**Product**
A six-axis arc-welding robot arm, delivered with its wire feeder and torch.

**Who needs it and why**
- Small fabricators who weld frames, brackets and pipe flanges in mixed batches.
- We build 400 a year and sell through dealers, who install and repair on site with hand tools.

**Goals**
- The torch reaches into crowded fixtures without its cable catching.
- It follows closed circular seams without unwinding.

**Targets**
- Payload: 5 kg at the tool flange, centre of mass within 150 mm of its face; another 12 kg of equipment on the arm.
- Reach: 1,423 mm from the base axis to the wrist centre.
- Speeds, °/s: base 156, shoulder 156, elbow 227, forearm roll 390, wrist bend 390, torch roll 860.
- Travel: base ±140°, wrist bend ±125°.
- Return to a taught point: ±0.1 mm.
- Mass: 180 kg at most, with feeder, torch and mounting plate.
- Forearm, within 350 mm of the wrist centre: 260 mm wide at most, to enter fixtures.
- Factory cost: €12,000 at most, without cabinet and welding source.

**Must fit**
- Pedestals with a top 420 mm square, to which a mounting plate is welded. Connectors may overhang at the back.
- Our cabinet: 200 V servo amplifiers, 24 V brake outputs, RS-485, two-channel stop circuit.
- Welding source: 250 A at 60 % duty, 1.0 mm wire, shielding gas.

**Conditions and safety**
- Indoors, 5 to 40 °C, with spatter and grinding dust.
- ISO 10218-1. A torch collision must open the stop circuit.
- If control fails, base, shoulder and elbow must stop without breaking the arm's structure.

**Service**
- A dealer can replace the torch cable and re-zero an axis on site.
- A robot taken off its pedestal goes back without re-teaching.

**Design reasoning**

**1. What the arm must hold**

The worst static case is the arm stretched out level. With estimated masses, the moment about the shoulder is 21 kg × 0.30 m (link arm) + 21 × 0.70 (elbow housing and drives) + 12 × 0.60 (equipment) + 13 × 1.10 (forearm) + 6 × 1.25 (wrist) + 5 × 1.49 (payload) = 57 kg m, or about 560 N m. The same sum about the elbow gives about 165 N m. With the wrist bent square, roll and bend each hold about 16 N m.

Weight puts no torque on the base drive. It accelerates about 75 kg m², so 1,100 N m brings it to 156 °/s in about 0.2 s.

**2. The torch cable goes through the arm**

A hose arching beside the wrist is cheaper. With a 150 mm bend radius, though, it stands about 150 mm off a forearm that may be only 260 mm wide, and it catches on fixtures. I run it through forearm and wrist.

- The hose is 18 mm across. The sleeves through the roll and torch axes have 46 mm bores.
- In the roll axis the hose has its own guide tube, 25 mm inside. The wrist motors' leads wind round that tube.
- A rotary coupling at the torch passes current, gas and wire, so the torch turns endlessly. Four slip rings carry both channels of the collision switch.

**3. Link lengths**

Shoulder 180 mm ahead of the base axis, link arm 600, forearm 620 ahead of the elbow and 170 above it: 180 + 600 + √(170² + 620²) = 1,423 mm. A forearm in line with the elbow reaches 1,400 mm, and the elbow's drive would block the hose's path.

**4. No balancer**

A spring or parallel link would allow a smaller shoulder motor, but adds mass, pivots and cost. A 1.2 kW motor through 153:1 holds 560 N m with 3.7 N m of its rated 5.7, before losses. I leave the balancer out.

**5. Six drives, three motor frames**

Cost decides the sharing: base and shoulder use the same type of 130 mm motor, the elbow a 110 mm one, and the last three axes a 60 mm, 400 W one. Axes 1 to 3 get cycloidal reducers, whose own bearing pairs carry the links. Axes 4 to 6 get strain wave gears, hollow at 4 and 6.

Design torque against reducer rating, then motor speed at full axis speed:
- Base, 120:1: 450 of 490 N m; 3,110 of 4,500 rpm. The 1,100 N m peak takes 9.2 N m of the motor's 16.
- Shoulder, 153:1: 700 of 784 N m; 3,980 of 4,500 rpm. The 1,700 N m peak takes 11.1 of 16.
- Elbow, 104:1: 200 of 245 N m; 3,930 of 4,500 rpm.
- Roll, 90:1: 40 of 76 N m; 5,820 of 6,000 rpm.
- Bend, 75:1: 30 of 33 N m; 4,875 of 6,000 rpm.
- Torch, 41:1: 10 of 54 N m; 5,930 rpm, and 5,999 of 6,000 while the bend axis also runs flat out.

Ten M10 screws hold each large carrier. At the shoulder, friction gives 10 × 30 kN × 0.15 × 0.058 m = 2,610 N m against 1,700.

**6. A narrow forearm with two motors in it**

Motors on the wrist would put their mass 1.25 m from the shoulder. Motors behind the elbow need nested shafts, which fill the hose's passage. I lay both motors across the forearm, above the hose, and drive the wrist by a toothed belt in each cheek. Over the belt covers the forearm is 232 mm wide. A liner closes the motors' room against spatter.

The torch drive crosses the bend axis on a shaft and a bevel pair, whose wheel surrounds the hose. Bending the wrist therefore also turns the torch, and the controller must take that out.

**7. Castings, sized as cast**

Welded steel links would need no patterns, but threaten the mass limit and need more machining. Die-casting tools are too dear for 400 a year. Sand-cast A356 keeps mass and tooling cost down, with 1.5° of draft on most walls and about 3 mm of stock on most seats.

I use most castings without heat treatment, counting on 83 MPa at yield. Only the column, link arm and arm housing are treated, to T6, because the stops load them harder. The link arm has 9 mm walls, doubled to 18 where two windows open the outer side. At the base's peak torque I estimate 65 MPa there, still to be tested. Each start and stop reverses it, and sand-cast A356-T6 endures only about 60 MPa in fatigue, so these walls must be thickened before release.

**8. Stops that bend before castings break**

The first three axes each have a polyurethane buffer on a soft S355 pin. The base pin's 20 mm neck bends at about 20³/6 × 420 MPa = 560 N m; the 420 MPa allow for steel above its minimum strength. The block's edge is 38 mm from its root, so the force starts near 15 kN. The steel hardens as it bends, and at S355's highest tensile strength, 630 MPa, the force reaches 22 kN. A rigid stop would have no such limit. All three pins are renewed from outside.

**9. Cables, sealing and zero marks**

- The motor harness rises through a tube in the base axis and a mast above it, so 340 mm of cable share the twist. It then climbs the link arm, with conduits where shoulder and elbow bend it.
- Two harnesses meet at four plug pairs in a closed side box, so either can be replaced alone.
- Gaskets close the side box and the connector box. Motors 1 to 4 are IP65 with sealed plugs.
- A 6 mm gauge fits slots or reamed holes in both links of each axis to re-zero it.
- Two base dowels, 394 mm apart, fit a hole and a slot with 0.02 mm of play: 0.02/394 × 1,423 = 0.07 mm each way at the wrist, and 0.10 mm at the torch's tip.

**10. Making**

- Links, boxes and covers: A356, sand cast, then milled. The column, link arm and arm housing are heat treated to T6 before milling.
- Own gears: 16MnCr5, turned, hobbed and case hardened, with critical bores and journals ground. The base's three gears have ground teeth too: unground, the mesh at its motor needs 0.18 mm of backlash to absorb hardening distortion, and ground only 0.08.
- Cable tube, sleeves, shafts and tool flange: turned. Guide tube: sawn.
- Connector plate, motor plates and feeder bracket: laser-cut S235.
- Scoop liner: moulded PBT-GF30.
- Bought: motors, reducers, bevel gears, bearings, belts, feeder, torch mount and neck.

**11. Assembly and service**

1. Build reducer 1 and the centre gear into the column, lower it onto the base, and bolt the base to its plate.
2. Fit motor 1, the shoulder drive and the link arm.
3. Build the elbow housing with reducers 3 and 4, screw it on, and add their motors.
4. Add forearm, wrist, wrist motors, belts and covers.
5. Fit torch and feeder, lay the arm's harness, seal the wrist motors' plugs with silicone, then fit hose, guide tube and liner.
6. Draw in the lower harness, close the boxes, fill the gears leaving a fifth of air, and set the zeros.

To change the torch hose, a dealer takes off the liner, slides the guide tube forward and releases the torch mount, which gives access to both couplings.

**12. Check against the brief**

- Payload and arm load: the drives hold them by calculation, 560 of 700 N m at the shoulder; the link arm needs thicker walls at its windows against fatigue, and its strength and that of the reducers' bearings is to be tested.
- Reach: met, 1,423 mm.
- Speeds: met by calculation; the torch motor has no margin when both wrist axes run flat out, so its wrist pulley must drop from 26 teeth to 25, which gives 5,770 rpm.
- Travel: met, base ±155°, bend ±140°. Near the ends of shoulder and elbow travel the controller must keep the arm off the base.
- Endless torch roll: met.
- Return to a point: to be tested. The torch's tip reaches 507 mm past the wrist centre, so up to 1,930 mm from the base axis. There, with unground teeth, backlash in the base's two gear meshes alone would give (0.18/78 + 0.085/35)/32.2 × 1,930 = 0.28 mm, or ±0.14. The teeth of the base's three gears are therefore ground after hardening, at some cost, which leaves (0.08/78 + 0.05/35)/32.2 × 1,930 = 0.15 mm, or about ±0.07 of the ±0.1 allowed; the whole arm's error is to be tested.
- Mass: met by estimate, 126 + 28 + 7 = 161 kg.
- Forearm width: met, 232 mm.
- Pedestal: met, plate 380 mm square.
- Cabinet: met; the motors are wound for 200 V, with 24 V brakes. A resolver board in the connector box answers on RS-485, and both stop channels reach the data socket.
- Welding duty: to be tested for hose temperature.
- Spatter, dust and temperature: to be tested. The wrist motors' plugs have no seals of their own, and the liner alone may let dust in. Grinding dust conducts and could bridge their 200 V contacts, so each plug is sealed round its rim and wires with neutral-cure silicone, and again whenever it has been unplugged; the sockets sit too close together for boots.
- ISO 10218-1: brakes on all axes and a two-channel collision switch are present; conformity to be assessed.
- Runaway stop: to be tested. I estimate up to 155 MPa at the mouths of the pins' seats, above the yield of untreated castings, which may bed in there; the roots of the lugs they strike reach 90 MPa, also above it. The column, link arm and arm housing are therefore heat treated to T6, which gives at least 165 MPa but adds cost. That is only 6% above my estimate for the seats, and the hardening pins can raise the load by half: to about 230 MPa at the seats, and from 65 to 98 in the untreated base's stop block. The seats therefore need steel bushes and the base T6 as well; the test must then show that the seats don't bed in.
- Service and refitting: provided for; times and the return error to be tested.
- Cost: not costed; prices for castings and bought units must still show whether €12,000 is kept. Shared motors, sand casting and mostly untreated castings serve it; three heat-treated castings and three gears with ground teeth add to it, as will the base's T6 and the stop seats' bushes.

The torch hose is the main wear part: it twists and bends hardest at the ends of wrist travel. The conduits also bend tightly near the ends of shoulder and elbow travel, and count as wear parts.

design.py (build123d, millimetres) builds the pieces and their assembly, and ends with product, the parts list, where each made piece names the folder of its shop programs. Its other words: bodies: what moves as one, the first standing still; joins: how the copies of a body hold; joints: a tree, each at 0 in the pose drawn; couples: gears, screws, belts and cables; order: each copy with the way it comes from, and how far; show: about six seconds of the product at work; stands: false if it is held, hung or bolted down; mounted: what a wall, door or bench holds; yearly: how many are made in a year; spec: the ratings, loads, sizes and flows of such a product; drives: what moves each axis; tools: tool points with their payload; harnesses: wires and cables with their ends, holds and runs, cut to length. Part 1 of 5:

FILE: design.py
"""Six-axis hollow-wrist arc welding robot, 5 kg, 1423 mm reach, with torch and wire feeder.

Each link is drawn in its own frame, with the link arm upright and the forearm pointing to -y.
"""
import math
from bisect import bisect
from collections import namedtuple
from functools import cache
from itertools import accumulate

from build123d import *


PX, NX, PY, NY, PZ, NZ = (Vector(v) for v in ((1, 0, 0), (-1, 0, 0), (0, 1, 0), (0, -1, 0), (0, 0, 1), (0, 0, -1)))
CUT = Mode.SUBTRACT

# ---------------------------------------------------------------- skeleton and pose
SHOULDER_AHEAD, SHOULDER_HIGH = 180, 400
LINK_LENGTH, ELBOW_OFFSET, FOREARM_LENGTH = 600, 170, 620
LEAN, ELBOW_BEND, WRIST_BEND = -34, 22, 100

# ---------------------------------------------------------------- shop sizes
STOCK, DRAFT, LEAD_IN, BEARING_PRESS = 3, 1.5, 0.5, 0.02
PITCH = {3: 0.5, 4: 0.7, 5: 0.8, 6: 1, 8: 1.25, 10: 1.5, 12: 1.75, 16: 2, 25: 1.5, 32: 1.5}
CLEAR = {3: 3.4, 4: 4.5, 5: 5.5, 6: 6.6, 8: 9, 10: 11, 16: 17.5}
HEAD = {3: 5.5, 4: 7, 5: 8.5, 6: 10, 8: 13, 10: 16, 12: 18, 16: 24}  # ISO 4762
HEX = {3: 2.5, 4: 3, 5: 4, 6: 5, 8: 6, 10: 8, 12: 10, 16: 14}
CORD, GROOVE_DEEP, GROOVE_WIDE = 2, 1.5, 2.7  # O-rings between faces: squeezed 25 %, groove filled 78 %
KEY = {12: (4, 1.8), 14: (5, 2.3), 19: (6, 2.8), 22: (6, 2.8)}  # DIN 6885, by shaft: width, depth in the hub
WASHER = {8: (8.4, 16, 1.6), 10: (10.5, 20, 2)}  # ISO 7089
PILOT_DEEP, WRIST_PILOT, HUB_PROUD = 4.5, 4, 1.5  # recesses that centre the links on the reducers
DOWEL_PLAY = 0.02  # of a dowel in the piece that slides onto it
Diamond = namedtuple("Diamond", "head high land lead shank long tight")
CARRIER_PIN = Diamond(10, 10, 2.5, 2.5, 6, 9, 0.012)  # DIN 6321 C, shank 6 n6: it clocks the carriers of reducers 1 and 2
ZERO_WIDE, ZERO_DEEP, ZERO_4_R, ZERO_5_R = 6, 6, 70, 55  # an axis is mastered where a 6 mm gauge enters the slots, or at A5 the holes, of both its links
SPONGE, SPONGE_GAP, RUBBER, RUBBER_GAP = 2, 1.3, 1, 0.8  # flat gaskets, as cut and as squeezed
# A stop pin: its shank sits in the link, its neck stands free and bends in a crash
Stop = namedtuple("Stop", "head shank seat neck free tip buffer long")
STOPS = {1: Stop(60, 38, 60, 20, 30, 18, 36, 30), 2: Stop(0, 38, 44, 20, 24, 18, 36, 30), 3: Stop(50, 28, 40, 16, 4, 16, 26, 44)}
STOP_HEAD, STOP_PLAY, STOP_WASHER, BUFFER_GRIP = 4, 0.06, (8.4, 24, 2), 0.5

# ---------------------------------------------------------------- bought drives
Motor = namedtuple("Motor", "side corner flange length cap_d cap pilot pilot_high circle screw shaft shaft_long ribs")
LARGE = Motor(130, 170, 12, 131, 103, 44, 110, 5, 145, 8, 22, 45, 6)
MEDIUM = Motor(110, 150, 10, 88, 84, 38, 95, 5, 130, 8, 19, 40, 2)
SMALL = Motor(60, 80, 8, 106, 50, 24, 50, 5, 70, 5, 14, 25, 0)
BUILT_IN = SMALL._replace(cap_d=52)  # the same motor for the closed forearm, with its sockets sunk in the cap
SHAFT_SHOULDER, SHAFT_TAP, SHAFT_TAPPED = -7, {14: 5, 19: 6, 22: 6}, 17
MOTOR_SEALS = {LARGE: (25, 35, 5), MEDIUM: (22, 32, 5), SMALL: (17, 28, 5)}  # radial shaft seals of the motors that stand in grease

Cycloid = namedtuple("Cycloid", "flange spigot circle count screw front seat high carrier out_circle out_angles out_screw bore pins pin_circle pin throw crank sun planet dowel dowel_circle")
ARCS_OF_5 = [side + a for side in (90, 270) for a in (-44, -22, 0, 22, 44)]
ARCS_OF_4 = [side + a for side in (90, 270) for a in (-39, -13, 13, 39)]
CYCLOID_1 = Cycloid(222, 182, 204, 8, 10, 18, 36, 66, 150, 124, ARCS_OF_5, 10, 46, 52, 166, 5, 1.1, 16, 70, 42, 10, 84)
CYCLOID_2 = Cycloid(189, 160, 175, 16, 8, 18, 36, 66, 140, 116, ARCS_OF_5, 10, 38, 40, 142, 6, 1.2, 16, 15, 57, 10, 76)
CYCLOID_3 = Cycloid(133, 113, 123, 16, 5, 8, 26, 56, 96, 78, ARCS_OF_4, 8, 22, 40, 100, 4, 0.9, 12, 14, 36, 8, 50)

Bearing = namedtuple("Bearing", "bore d wide at")
Wave = namedtuple("Wave", "flange flange_at spigot spigot_at circle screw output out_circle out_count out_screw bore input_end dowel dowel_circle front back")
WAVE_HOLLOW = Wave(124, (6, 18), 100, (18, 44), 112, 5, 88, 68, 8, 5, 51, 48, 5, 69, Bearing(55, 68, 7, 14.5), Bearing(70, 90, 10, 34))
WAVE_SOLID = Wave(90, (29, 35), 70, (5, 29), 81, 4, 50, 30, 8, 5, 0, 51, 4, 41, Bearing(8, 16, 5, 9), Bearing(12, 24, 6, 29))
WAVE_TAPPED, WAVE_DOWEL, SEAL_SEAT = 12, 10, 8

# ---------------------------------------------------------------- base
PLATE_SIDE, PLATE_THICK = 380, 25
FOOT_SIDE, FOOT_THICK, FOOT_BOLTS, FOOT_SEAT, FOOT_WASHER = 354, 20, 300, 18, 3
FOOT_DOWEL, FOOT_SLOT = 10, 12  # one dowel stands in a hole, the other in a slot that points at it
DRUM_R, DRUM_TOP_R, DRUM_HIGH, DRUM_WALL = 175, 170, 228, 8
DECK_UNDER, WELL_FLOOR, DECK_TOP, DECK_RING = 113, 131, 133, 48
BOX_FACE, BOX_MID, BOX_WIDE, BOX_HIGH, BOX_DEEP, BOX_WALL = 181, 68, 220, 116, 93, 6
BASE_HOLDER = Vector(0, 148, 64)
TUBE_D, TUBE_BORE = 42, 36
BOX_WINDOW = (-66, 66, -40, 32, 14)
STOP_1_R, STOP_1_ANGLE, BLOCK_HALF, BLOCK_IN, BLOCK_TOP = 135, 25, 16, 123, 165
OUTLET_ANGLE, OUTLET_R, OUTLET_HIGH, OUTLET_D, OUTLET_RING, WEEP_ANGLES = 20, 56, 119, 8, 10, (35, 145)

# ---------------------------------------------------------------- column
TABLE_R, TABLE_UNDER, TABLE_TOP, TABLE_SEAT = 175, 231, 268, 264
HUB_1_R, HUB_1_FLATS, HUB_1_FACE, GEAR_ROOF = 115, 222, DECK_TOP + CYCLOID_1.seat, 239
CENTRE_MODULE, CENTRE_TEETH, PINION_1_TEETH = 1.5, 104, 28
SPRING_THICK, SPRING_FREE, SPRING_GAP = 0.6, 2, 1  # the wave washer that preloads the centre gear's bearings
MOTOR_1 = Vector(0, CENTRE_MODULE * (CENTRE_TEETH + PINION_1_TEETH) / 2, TABLE_SEAT)
SHOULDER = Vector(0, -SHOULDER_AHEAD, SHOULDER_HIGH)
BARREL_R, BARREL_LEFT, BARREL_RIGHT, MOTOR_2_FACE = 104, -67, 22, 27
STOP_2_R, STOP_2_ANGLE, STOP_2_BOSS, LUG_2_ANGLES, LUG_2_R, LUG_2_START = 125, -36, 33, (135, -142), 128, 30
ZERO_1 = Vector(18, -165)
MAST_HIGH = 176
EYE_X, EYE_SEAT, CROSS_WALL_Y = 152, 263, -90
COLUMN_HOLDER, SUPPLY_HOLDER = Vector(-128, 62, EYE_SEAT), Vector(-104, 112, EYE_SEAT)
MOTOR_LEAD_HOLDERS = [Vector(92, 22, EYE_SEAT), Vector(74, -62, EYE_SEAT)]

# ---------------------------------------------------------------- link arm
HUB_2_FACE, HUB_2_OUT, HUB_2_FLOOR, HUB_2_POCKET = -70, -136, -92, 140
HUB_3_R, HUB_3_FACE, HUB_3_OUT, HUB_3_FLOOR, HUB_3_POCKET = 75, -62, -120, -80, 98
LINK_WALL, WINDOW_WALL, STOP_3_R = 9, 18, 92  # the outer wall is doubled, and frames the windows
LINK_ROWS = [(20, -128, -74, -86, 86, 7, 0), (85, -148, -82, -80, 80, 7, 0), (125, -158, -97, -75, 75, 7, 0), (170, -166, -107, -70, 70, 7, 0), (260, -171, -110, -62, 62, 7, 0),
             (355, -163, -104, -57, 57, 7, 0), (460, -144, -92, -56, 56, 7, 0), (540, -128, -83, -58, 58, 7, 0), (595, -111, -77, -60, 60, 7, 0)]
LINK_WINDOWS = [(40, 168, 54), (230, 284, 38)]  # from, to, width
LINK_HOLDERS = [Vector(-125, 0, 138), Vector(-165, 0, 316)]
LINK_CLIPS = [Vector(-171, 36, z) for z in (216, 296)]

# ---------------------------------------------------------------- arm housing
ELBOW_R, ELBOW_LEFT, MOTOR_3_FACE = 75, -43, 64
NECK_ANGLE, FLANK_X, FLANK_TILT = 47, 58, 5
HEAD_FRONT, HEAD_BACK, BULKHEAD, BULKHEAD_THICK = -254, -113, -176, 14
# The housing is one blended skin over a ring of rails. A rail leaves the flat right flank at (y, z), crosses the parting at (y, z), where the wall stands
# straight so far to the right and to the left, and bends past three corners (x, y, z) to the rim (y, z) under the side cover.
Rail = namedtuple("Rail", "flank parting right left corners rim")
HOUSING_RAILS = [
    Rail((-250, 160), (-274, 95), 42, 24, [(-60, -274, 116), (-79, -262, 154), (-82, -239, 156)], (-236, 156)),  # front
    Rail((-250, 180), (-274, 245), 42, 24, [(-60, -274, 224), (-79, -262, 186), (-82, -239, 184)], (-236, 184)),
    Rail((-232, 186), (-238, 253), 46, 26, [(-58, -246, 228), (-74, -241, 208), (-96, -238, 205)], (-236, 204)),  # crown
    Rail((-206, 192), (-208, 276), 50, 30, [(-58, -219, 254), (-76, -237, 236), (-100, -236, 232)], (-236, 230)),
    Rail((-178, 196), (-175, 280), 56, 34, [(-62, -186, 260), (-78, -200, 236), (-96, -220, 232)], (-222, 230)),
    Rail((-152, 198), (-140, 280), 58, 36, [(-64, -150, 262), (-78, -164, 238), (-90, -206, 232)], (-208, 230)),
    Rail((-132, 198), (HEAD_BACK, 280), 58, 36, [(-64, -117, 262), (-78, -132, 238), (-86, -194, 232)], (-196, 230)),  # back
    Rail((-130, 182), (HEAD_BACK, 250), 60, 40, [(-68, -116, 232), (-78, -128, 210), (-86, -179, 205)], (-181, 204)),
    Rail((-128, 150), (HEAD_BACK, 164), 66, 40, [(-64, -116, 158), (-76, -123, 152), (-86, -147, 149)], (-149, 148)),
    Rail((-122, 108), (HEAD_BACK, 131), 66, 26, [(-42, -115, 128), (-62, -119, 128), (-82, -136, 129)], (-138, 130)),
    Rail((-58, 98), (-50, 124), 60, 24, [(-28, -62, 106), (-32, -100, 102), (-60, -126, 104)], (-133, 108)),  # nape
    Rail((32, 70), (43, 92), 54, 21, [(-24, 26, 70), (-27, -98, 90), (-48, -140, 104)], (-148, 108)),  # elbow
    Rail((76, 20), (98, 26), 50, 20, [(-23, 72, 20), (-27, -106, 84), (-48, -150, 104)], (-157, 108)),
    Rail((64, -45), (83, -58), 46, 20, [(-22, 62, -43), (-27, -114, 78), (-48, -160, 104)], (-166, 108)),
    Rail((7, -78), (9, -101), 48, 20, [(-22, 6, -75), (-27, -123, 72), (-48, -170, 104)], (-175, 108)),
    Rail((-44, -58), (-56, -77), 52, 21, [(-23, -44, -52), (-27, -134, 66), (-49, -181, 104)], (-185, 108)),
    Rail((-101, 13), (-118, -2), 60, 22, [(-25, -106, 18), (-28, -152, 66), (-54, -193, 104)], (-197, 108)),  # throat
    Rail((-148, 72), (-164, 48), 60, 24, [(-30, -160, 60), (-38, -178, 84), (-66, -207, 104)], (-210, 108)),
    Rail((-190, 122), (-205, 80), 52, 25, [(-44, -217, 88), (-62, -237, 101), (-90, -236, 106)], (-236, 108)),
    Rail((-230, 150), (-240, 90), 46, 25, [(-56, -249, 112), (-74, -241, 132), (-96, -238, 133)], (-236, 134))]
SIDE_FACE, SIDE_COVER_DEEP = -128, 38
SIDE_OUTLINE = [(-234, 110, 14), (-128, 110, 14), (-196, 228, 14), (-234, 228, 14)]  # its back leans away from the link arm, which leaves the elbow's stop its stroke
SIDE_SCREWS = [(-224, 120), (-148, 120), (-202, 218), (-224, 218)]
SIDE_GLAND = Vector(SIDE_FACE - 18, -183, 112.5)
PLUG_SEAT, PLUG_PLATE = -100, 2
GROMMET, GROMMET_D, GROMMET_BORE, GROMMET_WALL, GROMMET_HOLE = Vector(-66, -174, 147), 22, 14.5, 6, 28
PLUG_SCREWS = [Vector(PLUG_SEAT, -214, z) for z in (144, 190)]
Plug = namedtuple("Plug", "kind row high window")  # panel-mounted Mini-Fit and Micro-Fit housings
SIDE_PLUGS = {"elbow_power": Plug("Mini-Fit 2x3", -195, 186, (14.2, 10)), "wrist_power": Plug("Micro-Fit 2x9", -193, 171, (28.3, 7.3)),
              "arm_signals": Plug("Micro-Fit 2x11", -188, 158, (34.3, 7.3)), "wrist_signals": Plug("Micro-Fit 2x10", -180, 145, (31.3, 7.3))}
RING_4_TEETH, PINION_4_TEETH = 77, 43
MOTOR_4 = Vector(0, BULKHEAD, ELBOW_OFFSET + (RING_4_TEETH + PINION_4_TEETH) / 2)
FEEDER_FACE, FEEDER_SCREWS = 104, [(x, z) for x in (0, 38) for z in (-18, 18)]
SHELF_TOP, BRACKET_THICK, BRACKET_BEND, BRACKET_SIDES, BRACKET_LOW, SHELF_FRONT = 118, 8, 12, (-18, 56), -32, 32
SHELF_SCREWS = [Vector(x, y, SHELF_TOP) for x in (-4, 42) for y in (42, 70)]
FEEDER_MOTOR, FEEDER_SIDES, FEEDER_FRONT, FEEDER_BACK, FEEDER_TOP = Vector(121, -60, 292), (-76, 64), 30, 150, 244
COWL_IN, COWL_OUT, COWL_LOW, COWL_HIGH, COWL_DEEP = 155, 200, 204, 322, 44
SLEEVE_D, SLEEVE_BORE, ROOT_SEAL = 50, 46, (58, 4)
GUIDE_D, GUIDE_WALL, GUIDE_BACK, GUIDE_LONG = 28, 1.5, 10, 324

# ---------------------------------------------------------------- forearm
ROOT_FACE, ROOT_THICK, SCOOP_END = -255, 15, -287
FORK_IN, FORK_OUT, POCKET_FLOOR, PLATE_SEAT, CHEEK_SEAT = 64, 88, 69, 71, 74
FOREARM_ROWS = [(-620, -40, 44, -80, 80, 4, 0), (-540, -29, 62, -84, 84, 4, 0), (-460, -38, 86, -85, 85, 4, 0), (-400, -55, 113, -85, 85, 3.8, 0),
                (-335, -67, 127, -85, 85, 3.4, 0), (-290, -71, 110, -81, 81, 2.7, 0), (-262, -73, 78, -75, 75, 2.1, 0), (-246, -73, 73, -73, 73, 2, 0)]
WRIST = Vector(0, -FOREARM_LENGTH, 0)
CHEEK_R, TAIL_R, CASE_LONG, CASE_SLOPE, CASE_RIM, WAIST, WAIST_R = 59, 53, 310, 12, 11, 41, 80
COVER_WALL, COVER_SEAT, HOOD_FRONT = 4, 5, 196
COVER_DOME = [(0.5, -2), (1.6, 4), (5.5, 9.5), (13, 13.5), (24, 16), (36, 17)]  # inset from the case's rim, height
COVER_HOLLOW = [(10.5, -2), (10.9, 3), (12, 7), (16, 10.2), (25, 12), (36, 12.8)]
BULGE_FRONT, BULGE_BACK, BULGE_R, BULGE_HIGH = Vector(138, 4), Vector(CASE_LONG + 2, 3), 42, 28
MOTOR_5_AT, MOTOR_6_AT = (290, 0), (220, 12)  # along and across the belt case; motor 6 stands high, to give the torch hose room
PLATE_SCREWS, MOTOR_PLATE, PLATE_TRAVEL = [(u, v) for u in (-41, 41) for v in (-10, 10)], 6, 6  # the screws stand between the belt's strands
LINER_WALL, LINER_GAP, LINER_HIGH = 2.5, 0.6, 136
LINER_UNDER, LINER_BEFORE = 36.5, 40  # its face, from the axis of motor 6
SPOON_R, SPOON_LONG, SPOON_FLARE, SPOON_TILT, BRIM_HIGH, BRIM_TILT = 64, 123, 30, 6, 21, 6
GUTTER_R, GUTTER_END, MOUTH_D = 19, -311, 32  # the torch hose comes out in a gutter
LINER_SCREWS = [Vector(side * 54, y, z) for side in (-1, 1) for y, z in ((76, 29), (17, 48))]
FORK_HOLDERS, FORK_SPLAY, LUG_THICK = {5: Vector(34, -322, 18), 6: Vector(-34, -322, 18)}, 28, 11  # where each wrist motor's leads are clamped
BELT_PITCH, BELT_WIDE, BELT_IN, SMALL_PULLEY, PULLEY_5, PULLEY_6 = 5, 9, 86.5, 24, 36, 26  # HTD 5M
RELIEF_AT, RELIEF_LONG, RELIEF_WIDE, RELIEF_R, BELT_ROOM = 95, 110, 16, 7, 2  # milled in the left cover, where belt 5 passes its waist

# ---------------------------------------------------------------- wrist
EAR_R, EAR_LEFT, EAR_RIGHT, NOTCH_WIDE, NOTCH_FLOOR, WRIST_FACE = 48, -61, 54, 58, -21, -76
EAR_FLOOR = -45  # reducer 5 reaches into the left ear
WRIST_ROWS = [(-83, -62, 62, -62, 62, 2, 0), (-62, -62, 62, -62, 62, 2, 0), (-40, -61, 60, -57, 57, 2.5, 0), (-18, -60, 54, -48, 48, 3.6, 0), (0, -57, 51, -44, 44, 4.5, 0)]
TRUNNION_D, TRUNNION_CIRCLE, TRUNNION_ANGLES = 70, 79, [-90 + a for a in (-125, -75, -25, 25, 75, 125)]
BEVEL_MODULE, BEVEL_PINION, BEVEL_WHEEL, BEVEL_FACE, BEVEL_BACK = 1.5, 44, 56, 9, 46
BEVEL_SPIRAL, PINION_SHIM, WHEEL_SHIM = 25, 1, 0.5
CAP_D, CAP_WIDE, INPUT_CIRCLE, FORK_FLOAT = 40, 4, 61, 0.5

# ---------------------------------------------------------------- torch, measured from the wrist centre
FLANGE_BACK, FLANGE_FACE, FLANGE_D, TOOL_PILOT, TOOL_CIRCLE, TOOL_ANGLES = 94, 106, 84, 56, 64, (0, 45, 135, 180, 225, 315)
SPIGOT_PLAY = 0.08  # of the flange in reducer 6, so that spigot and dowel go in together
MOUNT_BORE, INSULATOR_END, MOUNT_END, BOOT_END, HOLDER_END, NUT_END = 76, 122, 160, 200, 242, 255
MOUNT_SCREWS = {114: [22.5 + 45 * k for k in range(8)], 140: [90 * k for k in range(4)]}
STEM_D, STEM_END, NECK_START, NECK_D, HOLDER_SCREW, HOLDER_LOCK = 30, 250, 203, 18, 210, 230
JACKET_D, CONDUCTOR_D, NECK_BORE, NECK_THREAD, NECK_TAPPED, TIP_BACK, LINER_D = 15, 12, 7, 10, 12, 58, 4
NECK_RINGS, NECK_CONE, JACKET_START, NECK_FLANGE, STEM_BORE, SOCKET_START, SOCKET_D = (207, 212), (216, 231), 238, (243, 252), 22, 150, 18
NECK_BEND_R, NECK_RUNS, NECK_BENDS = 60, (73, 36, 72), (10, 22)
COLLAR_LONG, NOZZLE_LONG = 34, 74


# ================================================================ features
def sind(a):
    return math.sin(math.radians(a))


def cosd(a):
    return math.cos(math.radians(a))


def tand(a):
    return math.tan(math.radians(a))


def plane(point, way):
    """The plane at point that faces way; its x is up, or +X if it faces up or down."""
    return Plane(origin=point, x_dir=PX if abs(way.Z) > 0.9 else PZ, z_dir=way)


def outward(angle):
    return Vector(cosd(angle), sind(angle))


def spaced(count):
    return [(k + 0.5) * 360 / count for k in range(count)]


def ring(centre, way, circle, angles):
    """Points on a bolt circle."""
    on = plane(centre, Vector(*map(abs, way)))
    return [on.from_local_coords((circle / 2 * cosd(a), circle / 2 * sind(a))) for a in angles]


def outline(corners):
    """A sketch through corners (u, v) or (u, v, radius)."""
    clockwise = sum(a[0] * b[1] - a[1] * b[0] for a, b in zip(corners, [*corners[1:], corners[0]])) < 0
    with BuildSketch() as sketch:
        with BuildLine():
            Polyline([c[:2] for c in corners[::-1 if clockwise else 1]], close=True)
        make_face()
        for corner in corners:
            if len(corner) > 2:
                fillet(sketch.vertices().sort_by_distance(corner[:2])[0], corner[2])
    return sketch.sketch


def oblong(u0, u1, v0, v1, r=None):
    return outline([(u, v, r) if r else (u, v) for u, v in ((u0, v0), (u1, v0), (u1, v1), (u0, v1))])


def turn(section, on=Plane.XY, mode=Mode.ADD):
    """Revolves the half section (radius, height[, fillet]) about the plane's normal."""
    revolve(on.location * (Plane.XZ * outline(section)), Axis(on.origin, on.z_dir), mode=mode)


def pad(sketch, on, length, draft=0, edge=0, mode=Mode.ADD):
    """Extrudes a sketch from a plane, with draft and a rounded far edge."""
    with BuildPart() as block:
        extrude(sketch, abs(length), dir=PZ, taper=draft)
        if edge:
            fillet(block.faces().sort_by(Axis.Z)[-1].edges(), edge)
    add(on.location * (block.part if length > 0 else block.part.mirror(Plane.XY)), mode=mode)


def rod(d, start, end, on=Plane.XY, mode=Mode.ADD):
    add(Solid.make_cylinder(d / 2, end - start, on.offset(start)), mode=mode)


def tube(bore, d, start, end, on=Plane.XY, mode=Mode.ADD):
    turn([(bore / 2, start), (d / 2, start), (d / 2, end), (bore / 2, end)], on, mode)


def ridge(point, way, pull, wide=400, deep=30):
    """Trims the end that faces way so that it falls off from the parting to both sides."""
    fall = wide / 2 * tand(1.2)
    on = Plane(origin=point, x_dir=pull, z_dir=pull.cross(way)).offset(-wide / 2)
    pad(outline([(-wide / 2, -fall), (0, 0), (wide / 2, -fall), (wide / 2, deep), (-wide / 2, deep)]), on, wide, mode=CUT)


# Machined features. Each lies at a point of its face, which looks along way; over is how high the blank may stand above that face.
Facing = namedtuple("Facing", "way at d inner over", defaults=(0, 6))
Bore = namedtuple("Bore", "way at d depth rough lead over", defaults=(0, 0, 0))
Pocket = namedtuple("Pocket", "way at along long wide r depth over", defaults=(0, 6))
Holes = namedtuple("Holes", "way points d depth kind sink sink_d over", defaults=("drill", 0, 0, 0))
BackFace = namedtuple("BackFace", "way at d depth through")
SideFace = namedtuple("SideFace", "way at out long depth over", defaults=(6,))


def zero_slot(way, end, out):
    """A mastering slot in a rim; it is cut in one set-up with the joint's seat."""
    return Pocket(way, end + out * 13, out, 26, ZERO_WIDE, ZERO_WIDE / 2 - 0.1, ZERO_DEEP, 0.5)


def dowel_point(gear, centre=Vector(), way=PZ, angle=90):
    return ring(centre, way, gear.dowel_circle, [angle])[0]


def core_d(h):
    """The drill that goes before a tap or a reamer."""
    if h.kind == "ream":
        return round(h.d, 1) - (0.2 if h.d < 13 else 0.25)
    return h.d - (PITCH[h.d] if h.kind == "tap" else 0)


def sealed_bore(name, way, at, d, depth, rough=0):
    """A motor's pilot bore, and the seat of the O-ring at its mouth."""
    return {f"ring_seat_{name}": Bore(way, at, d + 2 * GROOVE_WIDE, GROOVE_DEEP, rough), f"pilot_{name}": Bore(way, at - way * GROOVE_DEEP, d, depth - GROOVE_DEEP, rough, 0.3)}


def stop_screws(stop, centre, way):
    return ring(centre, way, (stop.head + stop.shank) / 2 + 1, (0, 180))


def stop_seat(n, way, root, beyond):
    """The bore for a stop pin with a head, the face under that head, and two tapped holes."""
    stop = STOPS[n]
    face = root + way * stop.seat
    return {f"stop_face_{n}": Facing(way, face, stop.head + 2, over=12), f"stop_{n}": Bore(way, face, stop.shank, stop.seat + beyond, lead=LEAD_IN),
            f"pin_screws_{n}": Holes(way, stop_screws(stop, face, way), 5, 10, "tap")}


def hole_section(h):
    """Half section of a drilled, reamed, tapped or flat-bottomed hole with its counterbore and the drill's point."""
    r = core_d(h) / 2
    end = h.depth + (3 * PITCH[h.d] if h.kind == "tap" else 1.5 if h.kind == "ream" else 0)
    mouth = [(h.sink_d / 2, h.over), (h.sink_d / 2, -h.sink), (h.d / 2, -h.sink)] if h.sink_d else [(h.d / 2, h.over)]
    step = [(h.d / 2, -h.depth), (r, -h.depth)] if end > h.depth else []
    return [(0, h.over), *mouth, *step, (r, -end), (0, -end - r * tand(31 if h.kind == "jig" else 20) * (r < 12.5 and h.kind != "flat"))]


def cutter(section, on):
    wire = Wire.make_polygon([(r, 0, z) for r, z in section])
    return on.location * Solid.revolve(Face(wire), 360, Axis.Z)


def machine(*features):
    """Cuts machined features from the part that is being built."""
    for f in features:
        if isinstance(f, Holes):
            add([cutter(hole_section(f), plane(p, f.way)) for p in f.points], mode=CUT)
        elif isinstance(f, Facing):
            tube(f.inner, f.d, 0, f.over, plane(f.at, f.way), CUT)
        elif isinstance(f, BackFace):
            rod(f.d, -f.depth, 0, plane(f.at, f.way), CUT)
        elif isinstance(f, SideFace):
            pad(oblong(0, f.over, -f.long / 2, f.long / 2), Plane(origin=f.at, x_dir=f.out, z_dir=f.way), -f.depth, mode=CUT)
        elif isinstance(f, Bore):
            r = f.d / 2
            mouth = [(r + f.lead, f.over + 0.1), (r + f.lead, 0), (r, -f.lead)] if f.lead else [(r, f.over + 0.1)]
            add(cutter([(0, f.over + 0.1), *mouth, (r, -f.depth), (0, -f.depth)], plane(f.at, f.way)), mode=CUT)
        else:
            on = Plane(origin=f.at, x_dir=f.along, z_dir=f.way).offset(-f.depth)
            pad(oblong(-f.long / 2, f.long / 2, -f.wide / 2, f.wide / 2, f.r), on, f.depth + f.over, mode=CUT)


def seats(holes, lift=0):
    """Where the screws of these holes bear, lift above their face."""
    return [plane(p, holes.way).offset(lift - holes.sink).location for p in holes.points]


# ================================================================ flowing bodies
def section_wire(x, y0, y1, z0, z1, n, mid, slope):
    """The outline across X at x: y0 to y1 wide at height mid, z0 to z1 high; n is 2 for an ellipse, 6 for nearly square."""
    y, half, edges = (y0 + y1) / 2, (y1 - y0) / 2, []
    for high in (z1 - mid, z0 - mid):
        lean = min(slope * abs(high), 0.6 * half)
        turns = [k * math.pi / 400 for k in range(401)]
        rise = [abs(math.sin(t)) ** (2 / n) if 0 < k < 400 else 0 for k, t in enumerate(turns)]
        fine = [Vector(x, y + (half - lean * r) * math.copysign(abs(math.cos(t)) ** (2 / n), math.cos(t)), mid + high * r) for t, r in zip(turns, rise)]
        run = [0, *accumulate((b - a).length for a, b in zip(fine, fine[1:]))]
        spots = [(bisect(run, s := run[-1] * k / 12) - 1, s) for k in range(1, 12)]
        points = [fine[0], *(fine[i] + (fine[i + 1] - fine[i]) * ((s - run[i]) / (run[i + 1] - run[i])) for i, s in spots), fine[-1]]
        ways = [Vector(0, -lean, way * high).normalized() * (run[-1] / 12) for way in (1, -1)]
        edges.append(Edge.make_spline(points, ways, parameters=list(range(13)), scale=False))
    return Wire(edges)


def even(rows):
    """Rows at even steps, on curves that pass through the given ones and never overshoot them."""
    steps = [math.hypot(b[0] - a[0], max(abs(v - u) for u, v in zip(a[1:5], b[1:5]))) for a, b in zip(rows, rows[1:])]
    rates = [[(v - u) / h for u, v in zip(a, b)] for a, b, h in zip(rows, rows[1:], steps)]
    slopes = [rates[0], *([2 * p * q / (p + q) if p * q > 0 else 0 for p, q in zip(a, b)] for a, b in zip(rates, rates[1:])), rates[-1]]
    out, count = [], min(max(round(sum(steps) / 20), 12), 24)
    for i in range(count):
        s, k = i * sum(steps) / (count - 1), 0
        while k < len(steps) - 1 and s > steps[k]:
            s, k = s - steps[k], k + 1
        t, h = s / steps[k], steps[k]
        out.append([(1 + 2 * t) * (1 - t) ** 2 * a + t * (1 - t) ** 2 * h * p + t * t * (3 - 2 * t) * b + t * t * (t - 1) * h * q
                    for a, b, p, q in zip(rows[k], rows[k + 1], slopes[k], slopes[k + 1])])
    return out


def flow(rows, on, wall=0, mode=Mode.ADD):
    """Lofts rows (x, y0, y1, z0, z1, n, mid) along the plane's X, with draft from mid; wall gives the room inside."""
    rows = [(x, y0 + wall, y1 - wall, z0 + wall, z1 - wall, n, mid) for x, y0, y1, z0, z1, n, mid in rows]
    add(Solid.make_loft([on * section_wire(*row, tand(DRAFT)) for row in even(rows)]), mode=mode)


def spans(points, closed=False):
    """The parabolas that round off a polygon, each from the middle of one side to the middle of the next."""
    middles = [(a + b) / 2 for a, b in zip([points[-1], *points], [*points, points[0]])]
    if closed:
        return list(zip(middles, points, middles[1:]))
    return list(zip([points[0], *middles[2:-2]], points[1:-1], [*middles[2:-2], points[-1]]))


def skin_over(rails):
    """A body without a crease over a ring of rails, each a row of spans, closed by a flat face at both ends."""
    bands = [[spans(row, True) for row in zip(*band)] for band in zip(*rails)]
    patches = [Face.make_bezier_surface(patch) for band in bands for patch in zip(*band)]
    ends = [Face(Wire([Edge.make_bezier(*span) for span in rim])) for rim in (bands[0][0], bands[-1][-1])]
    add(Solid(Shell(patches + ends)))


# ================================================================ base
FOOT_POINTS = [Vector(x, y) * (FOOT_BOLTS / 2) for x in (-1, 1) for y in (-1, 1)]
DOWEL_POINTS = [Vector(-162, -112), Vector(162, 112)]
BOX_CORNERS = [(x * (BOX_WIDE / 2 - 26), BOX_MID + z * (BOX_HIGH / 2 - 24)) for x in (-1, 1) for z in (-1, 1)]
OUTLET_1 = outward(OUTLET_ANGLE) * OUTLET_R + PZ * DECK_TOP


def on_drum(angle, z):
    return outward(angle) * (DRUM_R + (DRUM_TOP_R - DRUM_R) * (z + STOCK) / (DRUM_HIGH + 2 * STOCK)) + PZ * z


BASE_CUTS = dict(
    sole=Pocket(NZ, Vector(), PX, FOOT_SIDE + 30, FOOT_SIDE + 30, 41),
    deck_under=Facing(NZ, PZ * DECK_UNDER, 60),
    deck_screws=Holes(NZ, ring(PZ * DECK_UNDER, PZ, CYCLOID_1.out_circle, CYCLOID_1.out_angles), CLEAR[10], 25, "drill", 0, 26, 5),
    holder_seat=Holes(NZ, [BASE_HOLDER], 30, 0, "flat", over=5),
    holder=Holes(NZ, [BASE_HOLDER], 6, 12, "tap"),
    dowel=Holes(NZ, DOWEL_POINTS[:1], FOOT_DOWEL + DOWEL_PLAY, FOOT_THICK + 2, "ream"),
    dowel_slot=Pocket(NZ, DOWEL_POINTS[1], (DOWEL_POINTS[1] - DOWEL_POINTS[0]).normalized(), FOOT_SLOT, FOOT_DOWEL + DOWEL_PLAY, 4, FOOT_THICK + 1, 0.5),
    foot_holes=Holes(NZ, FOOT_POINTS, CLEAR[16], FOOT_THICK + 1),
    fixture=Holes(PZ, ring(PZ * WELL_FLOOR, PZ, 270, range(0, 360, 60)), 8, 17, "tap"),  # plugged after machining
    **{f"weep_{a}": Holes(outward(a), [on_drum(a, WELL_FLOOR + 3)], 8, 22, "jig", over=1) for a in WEEP_ANGLES},  # the well drains to the outside
    deck=Bore(PZ, PZ * (DECK_TOP + PILOT_DEEP), CYCLOID_1.carrier, PILOT_DEEP, lead=LEAD_IN, over=1),
    outlet_seat=Bore(PZ, OUTLET_1, OUTLET_RING + 2 * GROOVE_WIDE, GROOVE_DEEP, over=PILOT_DEEP),
    outlet=Holes(PZ, [OUTLET_1], OUTLET_D, DECK_TOP - OUTLET_HIGH),  # old grease leaves under reducer 1, and through the drum's wall
    outlet_way=Holes(outward(OUTLET_ANGLE), [on_drum(OUTLET_ANGLE, OUTLET_HIGH)], 14, 118, "jig", over=1),
    outlet_plug=Holes(outward(OUTLET_ANGLE), [on_drum(OUTLET_ANGLE, OUTLET_HIGH)], 16, 20, "tap", over=1),
    deck_dowel=Holes(PZ, [dowel_point(CYCLOID_1, PZ * DECK_TOP)], CARRIER_PIN.shank, CARRIER_PIN.long + 1, "ream"),
    rim=Facing(PZ, PZ * DRUM_HIGH, 2 * DRUM_R + 20, 240),
    zero_1=zero_slot(PZ, ZERO_1 + PZ * DRUM_HIGH, NY),
    ring_seat=Bore(PZ, PZ * DECK_TOP, DECK_RING + 2 * GROOVE_WIDE, GROOVE_DEEP),
    tube_seat=Bore(PZ, PZ * (DECK_TOP - GROOVE_DEEP), TUBE_D, 20, lead=LEAD_IN),
    foot_bolts=Holes(PZ, [p + PZ * FOOT_SEAT for p in FOOT_POINTS], 32, 0, "flat", over=4),
    box_face=SideFace(NZ, PY * BOX_FACE, PY, BOX_WIDE + 20, BOX_MID + BOX_HIGH / 2 + 4),
    box_screws=Holes(PY, [Vector(x, BOX_FACE, z) for x, z in BOX_CORNERS], 6, 15, "tap"))


@cache
def base_skin():
    """Drum, foot and rear pad, with the well for reducer 1 and the stop block."""
    top, inside = DRUM_HIGH + STOCK, DRUM_TOP_R - DRUM_WALL + 1
    with BuildPart() as skin:
        turn([(0, -STOCK), (DRUM_R, -STOCK), (DRUM_TOP_R, top), (0, top)])
        pad(oblong(-FOOT_SIDE / 2, FOOT_SIDE / 2, -FOOT_SIDE / 2, FOOT_SIDE / 2, 20), Plane.XY.offset(-STOCK), FOOT_THICK + STOCK, DRAFT, 1)
        pad(oblong(-BOX_WIDE / 2 - 4, BOX_WIDE / 2 + 4, 120, BOX_FACE + 5, 3), Plane.XY.offset(-STOCK), BOX_MID + BOX_HIGH / 2 + 2 + STOCK, 1.2)
        turn([(0, DECK_TOP + PILOT_DEEP), (84, DECK_TOP + PILOT_DEEP, 2), (92, WELL_FLOOR, 5), (inside - 3, WELL_FLOOR, 8), (inside, top + 1), (0, top + 1)], mode=CUT)
        block = [(r * cosd(side * BLOCK_HALF), r * sind(side * BLOCK_HALF), 3) for side, r in ((1, inside + 4), (1, BLOCK_IN), (0, BLOCK_IN), (-1, BLOCK_IN), (-1, inside + 4))]
        pad(outline([*block, (inside + 4, 0)]), Plane.XY.rotated((0, 0, STOP_1_ANGLE + 180)).offset(WELL_FLOOR - 6), BLOCK_TOP - WELL_FLOOR + 6, 1.2, 1)
    return skin.part


@cache
def base_room():
    """The room under the deck, between four ribs, and the window to the connector box."""
    inside = DRUM_R - DRUM_WALL
    with BuildPart() as room:
        turn([(0, -30), (inside, -30), (inside - 3, DECK_UNDER + 4, 8), (84, DECK_UNDER + 4, 5), (76, DECK_UNDER - STOCK), (0, DECK_UNDER - STOCK)])
        for angle in spaced(4):
            pad(outline([(92, 125), (92, 110), (inside + 5, 30), (inside + 5, 125)]), Plane.XZ.rotated((0, 0, angle)).offset(-4), 8, mode=CUT)
        pad(oblong(-104, 104, 124, BOX_FACE - 12, 6), Plane.XY.offset(-30), DECK_UNDER + 34, edge=5)
        pad(Pos(0, BOX_MID) * oblong(*BOX_WINDOW), Plane.XZ.offset(-135), -(BOX_FACE + 25 - 135))
        pad(oblong(OUTLET_R - 14, inside + 12, -14, 14, 10), Plane.XY.rotated((0, 0, OUTLET_ANGLE)).offset(OUTLET_HIGH), -14, 3, 6, CUT)
        turn([(0, -STOCK), (10, -STOCK), (13, 60), (0, 60)], plane(BASE_HOLDER, PZ), CUT)
    return room.part


def cast_and_machined(skin, room, cuts):
    with BuildPart() as piece:
        add(skin)
        if room:
            add(room, mode=CUT)
        machine(*cuts.values())
    return piece.part


def make_base():
    return cast_and_machined(base_skin(), base_room(), BASE_CUTS)


# ================================================================ rotating column
SEAT_2 = SHOULDER + PX * (HUB_2_FACE + CYCLOID_2.seat)
MOTOR_2 = SHOULDER + PX * MOTOR_2_FACE
STOP_1 = outward(STOP_1_ANGLE) * STOP_1_R + PZ * (EYE_SEAT - STOPS[1].seat)
COLUMN_CUTS = dict(
    rim=Facing(NZ, PZ * TABLE_UNDER, 2 * TABLE_R + 14, 2 * TABLE_R - 29),
    hub_face=Facing(NZ, PZ * HUB_1_FACE, 2 * HUB_1_R + 20, 150),
    roof=Facing(NZ, PZ * GEAR_ROOF, CYCLOID_1.spigot - 2 * STOCK - 1, over=4),
    spigot_1=Bore(NZ, PZ * HUB_1_FACE, CYCLOID_1.spigot, GEAR_ROOF - HUB_1_FACE, CYCLOID_1.spigot - 2 * STOCK, 1),
    bearing=Bore(NZ, PZ * GEAR_ROOF, 65.02, 8, lead=LEAD_IN),  # the upper bearing floats under a wave spring
    seal=Bore(NZ, PZ * (GEAR_ROOF + 8), 55, 7, lead=LEAD_IN),
    case_1=Holes(NZ, ring(PZ * HUB_1_FACE, PZ, CYCLOID_1.circle, spaced(CYCLOID_1.count)), 10, 20, "tap"),
    zero_1=zero_slot(NZ, ZERO_1 + PZ * TABLE_UNDER, NY),
    seat_1=Facing(PZ, MOTOR_1, LARGE.corner + 5),
    **sealed_bore(1, PZ, MOTOR_1, LARGE.pilot, LARGE.pilot_high + 1),
    pinion_room=Bore(PZ, MOTOR_1 - PZ * (LARGE.pilot_high + 1), 50, 51),
    **stop_seat(1, PZ, STOP_1, 2),  # the pin is drawn upward, and the stop block is seen through its seat
    gland=Holes(PZ, [PZ * TABLE_SEAT], 32, 13, "tap", 0, 46, 6),
    motor_1=Holes(PZ, ring(MOTOR_1, PZ, LARGE.circle, spaced(4)), 8, 15, "tap"),
    eyes=Holes(PZ, [Vector(side * EYE_X, 0, EYE_SEAT) for side in (-1, 1)], 8, 16, "tap", 0, 22, 6),
    holders=Holes(PZ, [COLUMN_HOLDER, SUPPLY_HOLDER, *MOTOR_LEAD_HOLDERS], 6, 12, "tap", 0, 22, 6),
    plugs_1=Holes(PZ, [Vector(side * 74, -22, TABLE_SEAT) for side in (-1, 1)], 10, 28, "tap", 0, 22, 6),
    barrel_face=Facing(NX, SHOULDER + PX * BARREL_LEFT, 2 * BARREL_R + 50, 150),
    zero_2=zero_slot(NX, SHOULDER + Vector(BARREL_LEFT, BARREL_R - 5), PY),
    flange_room=Bore(NX, SHOULDER + PX * BARREL_LEFT, CYCLOID_2.flange + 3, SEAT_2.X - BARREL_LEFT, CYCLOID_2.flange - STOCK, LEAD_IN),
    floor_2=Facing(NX, SEAT_2 + PX * 33, CYCLOID_2.spigot - 2 * STOCK - 1, 96, 4),
    spigot_2=Bore(NX, SEAT_2, CYCLOID_2.spigot, 33, CYCLOID_2.spigot - 2 * STOCK, 1),
    case_2=Holes(NX, ring(SEAT_2, PX, CYCLOID_2.circle, spaced(CYCLOID_2.count)), 8, 20, "tap"),
    seat_2=Facing(PX, MOTOR_2, 184, 80),
    **sealed_bore(2, PX, MOTOR_2, LARGE.pilot, 29, LARGE.pilot - 2 * STOCK),
    motor_2=Holes(PX, ring(MOTOR_2, PX, LARGE.circle, spaced(4)), 8, 15, "tap"),
    plugs_2=Holes(PX, ring(MOTOR_2, PX, 148, (0, 180)), 10, 35, "tap"))
LUG_2_PLANES = [Plane(origin=SHOULDER, x_dir=(0, -sind(a), cosd(a)), z_dir=NX) for a in LUG_2_ANGLES]


def shoulder_lug(back):
    """A stop lug, with the buttress that leans it on the column's neck."""
    return [(96, -13 * back, 4), (LUG_2_R, -13 * back, 4), (LUG_2_R, 11 * back, 4), (97, 56 * back, 4), (84, 46 * back, 4)]

@cache
def column_skin():
    """Turntable, shoulder barrel on its neck, stop lugs, ribs and the cross wall."""
    under = TABLE_UNDER - STOCK
    with BuildPart() as skin:
        turn([(0, HUB_1_FACE - 5), (86, HUB_1_FACE - 5), (HUB_1_R, HUB_1_FACE - 2), (HUB_1_R, 250, 6), (TABLE_R - 12, 250, 6), (TABLE_R - 12, under - 1.5),
              (TABLE_R, under), (TABLE_R, TABLE_TOP + 1, 5), (0, TABLE_TOP + 1)])
        ridge(PZ * TABLE_TOP, PZ, PX)
        for way in (PX, NX):  # flats for the vise
            pad(oblong(HUB_1_FACE - 10, 240, -50, 50), plane(way * (HUB_1_FLATS / 2), way), 10, mode=CUT)
        for boss in (*COLUMN_CUTS["eyes"].points, COLUMN_HOLDER, SUPPLY_HOLDER, *COLUMN_CUTS["motor_1"].points[:2]):
            rod(24, TABLE_UNDER + 3, 255, plane((boss.X, boss.Y, 0), PZ))
        pad(outline([(90, -68), (153, -40, 12), (160, 0, 40), (153, 40, 12), (90, 68)]), Plane.XY.rotated((0, 0, STOP_1_ANGLE)).offset(STOP_1.Z), STOPS[1].seat - 8)
        pad(oblong(140, TABLE_R - 9, -40, 40), Plane.XY.rotated((0, 0, STOP_1_ANGLE)).offset(TABLE_UNDER + 2), 22)
        pad(oblong(ZERO_1.Y - 20, ZERO_1.Y - 1, TABLE_UNDER + 1, 260, 3), Plane.YZ, 2 * ZERO_1.X, DRAFT, 1.5)
        rod(62, -64, -8, plane(MOTOR_1, PZ))
        turn([(0, BARREL_LEFT - STOCK), (BARREL_R - 1.5, BARREL_LEFT - STOCK), (BARREL_R, 0), (BARREL_R - 0.5, BARREL_RIGHT, 8), (87, BARREL_RIGHT, 2),
              (86, MOTOR_2_FACE + STOCK), (0, MOTOR_2_FACE + STOCK)], plane(SHOULDER, PX))
        neck = outline([(-108, 252, 14), (-194, 252, 14), (-246, 346, 14), (-130, 346, 14)])
        gusset = outline([(-48, 254, 6), (-82, 425, 6), (-140, 320, 6), (-140, 254, 6)])
        heel = outline([(-26, 252, 5), (-26, 267, 5), (-72, 298, 20), (-140, 316, 6), (-140, 252, 6)])  # spreads the gusset's load over the turntable
        for sketch, length in ((neck, -62), (neck, 16), (gusset, -8), (gusset, 8), (heel, -26), (heel, 26)):
            pad(sketch, Plane.YZ, length, DRAFT, 10 if sketch is neck else 4)
        for y, half, high, reach, low in ((-150, 7, 322, 58, 262), (CROSS_WALL_Y, 8, 338, 138, 326)):
            loft([Plane.YZ * oblong(y - half, y + half, 256, high, 2), Plane.YZ.offset(reach) * oblong(y - 5, y + 5, 257, low, 2)])
        for on, back in zip(LUG_2_PLANES, (-1, 1)):
            pad(outline(shoulder_lug(back)), on.offset(LUG_2_START), 66 - LUG_2_START, DRAFT, 2)
    return skin.part


@cache
def column_room():
    """Both gear rooms as cast, the hollow of the neck, and the window in the cross wall."""
    with BuildPart() as room:
        rod(CYCLOID_1.spigot - 2 * STOCK, HUB_1_FACE - 10, GEAR_ROOF - STOCK)
        turn([(0, BARREL_LEFT - 30), (92, BARREL_LEFT - 30), (93, BARREL_LEFT - STOCK), (93, SEAT_2.X - STOCK), (77, SEAT_2.X - STOCK), (77, -4), (52, -4),
              (52, MOTOR_2_FACE + STOCK), (51, MOTOR_2_FACE + 30), (0, MOTOR_2_FACE + 30)], plane(SHOULDER, PX))
        pad(outline([(-126, 240), (-132, 284, 8), (-196, 284, 6), (-185, 263, 5), (-155, 263, 5), (-155, 240)]), Plane.YZ.offset(-8), -44)
        pad(oblong(56, 94, 274, 318, 12), Plane.XZ.offset(-CROSS_WALL_Y - 12), 24)
    return room.part


def make_column():
    return cast_and_machined(column_skin(), column_room(), COLUMN_CUTS)


# ================================================================ link arm
ELBOW = PZ * LINK_LENGTH
STOP_2 = Vector(HUB_2_FACE + HUB_PROUD - STOPS[2].free, -STOP_2_R * sind(STOP_2_ANGLE), STOP_2_R * cosd(STOP_2_ANGLE))
STOP_3 = Vector(-88, 0, LINK_LENGTH - STOP_3_R)
STOP_2_FLOOR = 7
HUB_2, HUB_3, HUB_CAST, BOLT_ROOM = PX * HUB_2_FACE, ELBOW + PX * HUB_3_FACE, 8.5, 6
HUB_FLOORS, PLUG_BOSS = (PX * HUB_2_FLOOR, ELBOW + PX * HUB_3_FLOOR), 24
LINK_CUTS = dict(
    face_2=Facing(PX, HUB_2 + PX * HUB_PROUD, 2 * (STOP_2_R + STOP_2_BOSS) + 4, CYCLOID_2.carrier + 20, 8),
    collar_2=Facing(PX, HUB_2 + PX * PILOT_DEEP, CYCLOID_2.carrier + 44, CYCLOID_2.carrier - 10, 5),
    pilot_2=Bore(PX, HUB_2 + PX * PILOT_DEEP, CYCLOID_2.carrier, PILOT_DEEP, lead=LEAD_IN, over=5),
    face_3=Facing(PX, HUB_3 + PX * HUB_PROUD, 2 * HUB_3_R + 12, CYCLOID_3.carrier + 14, 8),
    collar_3=Facing(PX, HUB_3 + PX * PILOT_DEEP, CYCLOID_3.carrier + 44, CYCLOID_3.carrier - 10, 5),
    pilot_3=Bore(PX, HUB_3 + PX * PILOT_DEEP, CYCLOID_3.carrier, PILOT_DEEP, lead=LEAD_IN, over=5),
    zero_2=zero_slot(PX, HUB_2 + Vector(HUB_PROUD, BARREL_R - 5), PY),
    zero_3=zero_slot(PX, HUB_3 + Vector(HUB_PROUD, HUB_3_R - 4), PY),
    dowel_2=Holes(PX, [dowel_point(CYCLOID_2, HUB_2, PX)], CARRIER_PIN.shank, CARRIER_PIN.long + 1, "ream"),
    dowel_3=Holes(PX, [dowel_point(CYCLOID_3, HUB_3, PX)], CYCLOID_3.dowel, CYCLOID_3.dowel + 2, "ream"),
    stop_room=Bore(PX, STOP_2 + PX * STOPS[2].free, STOPS[2].shank + 8, STOPS[2].free),  # room for the pin to bend
    stop_2=Bore(PX, STOP_2, STOPS[2].shank, STOPS[2].seat, lead=LEAD_IN),
    **{f"bolt_room_{n}": Holes(PX, [hub], 14, BOLT_ROOM, "jig") for n, hub in ((2, HUB_2), (3, HUB_3))},  # for the heads of the pinion bolts
    **{f"plug_{n}": Holes(PX, [hub + NX * BOLT_ROOM], 6, 22, "tap") for n, hub in ((2, HUB_2), (3, HUB_3))},  # grease outlets
    floor_2=Facing(NX, PX * HUB_2_FLOOR, HUB_2_POCKET - 5, PLUG_BOSS, 4),
    floor_3=Facing(NX, ELBOW + PX * HUB_3_FLOOR, HUB_3_POCKET - 5, PLUG_BOSS, 4),
    pocket_2=Bore(NX, PX * HUB_2_OUT, HUB_2_POCKET, HUB_2_FLOOR - HUB_2_OUT, HUB_2_POCKET - 4, over=14),
    screws_2=Holes(PX, ring(PX * HUB_2_FACE, PX, CYCLOID_2.out_circle, CYCLOID_2.out_angles), CLEAR[10], 23),
    pocket_3=Bore(NX, ELBOW + PX * HUB_3_OUT, HUB_3_POCKET, HUB_3_FLOOR - HUB_3_OUT, HUB_3_POCKET - 4, over=8),
    screws_3=Holes(PX, ring(ELBOW + PX * HUB_3_FACE, PX, CYCLOID_3.out_circle, CYCLOID_3.out_angles), CLEAR[8], 19),
    **{f"holder_{k}": Holes(NX, [holder], 6, 10, "tap", 0, 18, 6) for k, holder in enumerate(LINK_HOLDERS, 1)},
    **stop_seat(3, NX, STOP_3, 5),
    pin_screw_2=Holes(NX, [STOP_2 + NX * (STOPS[2].seat + STOP_2_FLOOR)], CLEAR[8], STOP_2_FLOOR + 1, "drill", 0, 18, 8),
    clips=Holes(NX, LINK_CLIPS, 6, 14, "tap", 0, 22, 5))


@cache
def link_skin():
    """The bowed beam between its two hubs, with the bosses for buffers and clips."""
    y, z, r = STOP_2.Y, STOP_2.Z, STOP_2_BOSS
    with BuildPart() as boss:  # behind the shoulder's stop pin; it runs out along the beam
        pad(outline([(0, z - r - 3), (y + r - 1, z - r, r - 2), (y + r - 1, z + 20, r - 1), (60, 200), (0, 203)]), Plane.YZ.offset(-113), -40)
        ridge(Vector(-147, 0, z), NX, PY, 300)
    with BuildPart() as skin:
        flow(LINK_ROWS, Plane.ZX)
        for centre, rim, face, out, pocket in ((Vector(), BARREL_R - 1, HUB_2_FACE, HUB_2_OUT, HUB_2_POCKET), (ELBOW, HUB_3_R, HUB_3_FACE, HUB_3_OUT, HUB_3_POCKET)):
            turn([(0, out), (pocket / 2 - 4, out), (rim, out + 8, 10), (rim, face + 11), (0, face + 11)], plane(centre, PX))
        pad(outline([(0, 70), (92, 10), (y + r, z - r, 60), (y + r, z + r, r), (0, z + r + 3), (-40, 70)]), Plane.YZ.offset(HUB_2_FACE + 10), -60)
        add(boss.part)
        for hub in (HUB_2, HUB_3):
            ridge(hub + PX * HUB_CAST, PX, PY, 300)
        for clip in LINK_CLIPS:
            for reach in (clip.Y + 11, -6):
                pad(oblong(-10, 10, -3, 12, 5), Plane(origin=(clip.X, 0, clip.Z), x_dir=PZ, z_dir=PY), reach, DRAFT, 2)
    return skin.part


@cache
def link_room():
    """The hollow that carries the harness, its two windows and the screw pockets in the hubs."""
    with BuildPart() as room:
        rows = [(52, -137, -93, -56, 56, 4, 0), (120, -156, -100, -75, 75, 6, 0), *LINK_ROWS[3:7], (505, -136, -87, -54, 54, 6, 0), (542, -128, -83, -46, 46, 4, 0)]
        flow([(z, out + WINDOW_WALL - LINK_WALL, *rest) for z, out, *rest in rows], Plane.ZX, LINK_WALL)
        rod(HUB_2_POCKET - 4, -200, HUB_2_FLOOR - STOCK, plane((0, 0, 0), PX))
        rod(HUB_3_POCKET - 4, -200, HUB_3_FLOOR - STOCK, plane(ELBOW, PX))
        for low, high, wide in LINK_WINDOWS:
            pad(oblong(-wide / 2, wide / 2, low, high, wide / 2 - 1), Plane.YZ.offset(-118), -82)
        for stop, d in ((STOP_2, 2 * STOP_2_BOSS), (STOP_3, STOPS[3].head + 2)):
            rod(d, -80, 20, plane(stop, PX), CUT)
        rod(24, -20, 2, plane(LINK_HOLDERS[0], NX), CUT)
    return room.part


def make_link_arm():
    with BuildPart() as arm:
        add(cast_and_machined(link_skin(), link_room(), LINK_CUTS))
        for floor in HUB_FLOORS:  # the grease outlets' bosses stay as cast
            tube(6, PLUG_BOSS, 0, STOCK, plane(floor, NX))
    return arm.part


# ================================================================ arm housing
NECK_PLANE = Plane(origin=(0, 0, 0), x_dir=(0, -sind(NECK_ANGLE), cosd(NECK_ANGLE)), z_dir=PX)
FLANK = Plane(origin=PX * FLANK_X, z_dir=PX - NECK_PLANE.x_dir * tand(FLANK_TILT))
SEAT_3 = PX * (HUB_3_FACE + CYCLOID_3.seat)
MOTOR_3 = PX * MOTOR_3_FACE
AXIS_4 = PZ * ELBOW_OFFSET
SEAT_4 = AXIS_4 + PY * (ROOT_FACE + WAVE_HOLLOW.flange_at[1])
PORTS_4 = {"inlet": Vector(64, -200, 236), "outlet": Vector(66, -200, 128)}  # grease enters at the pinion and leaves under the ring gear
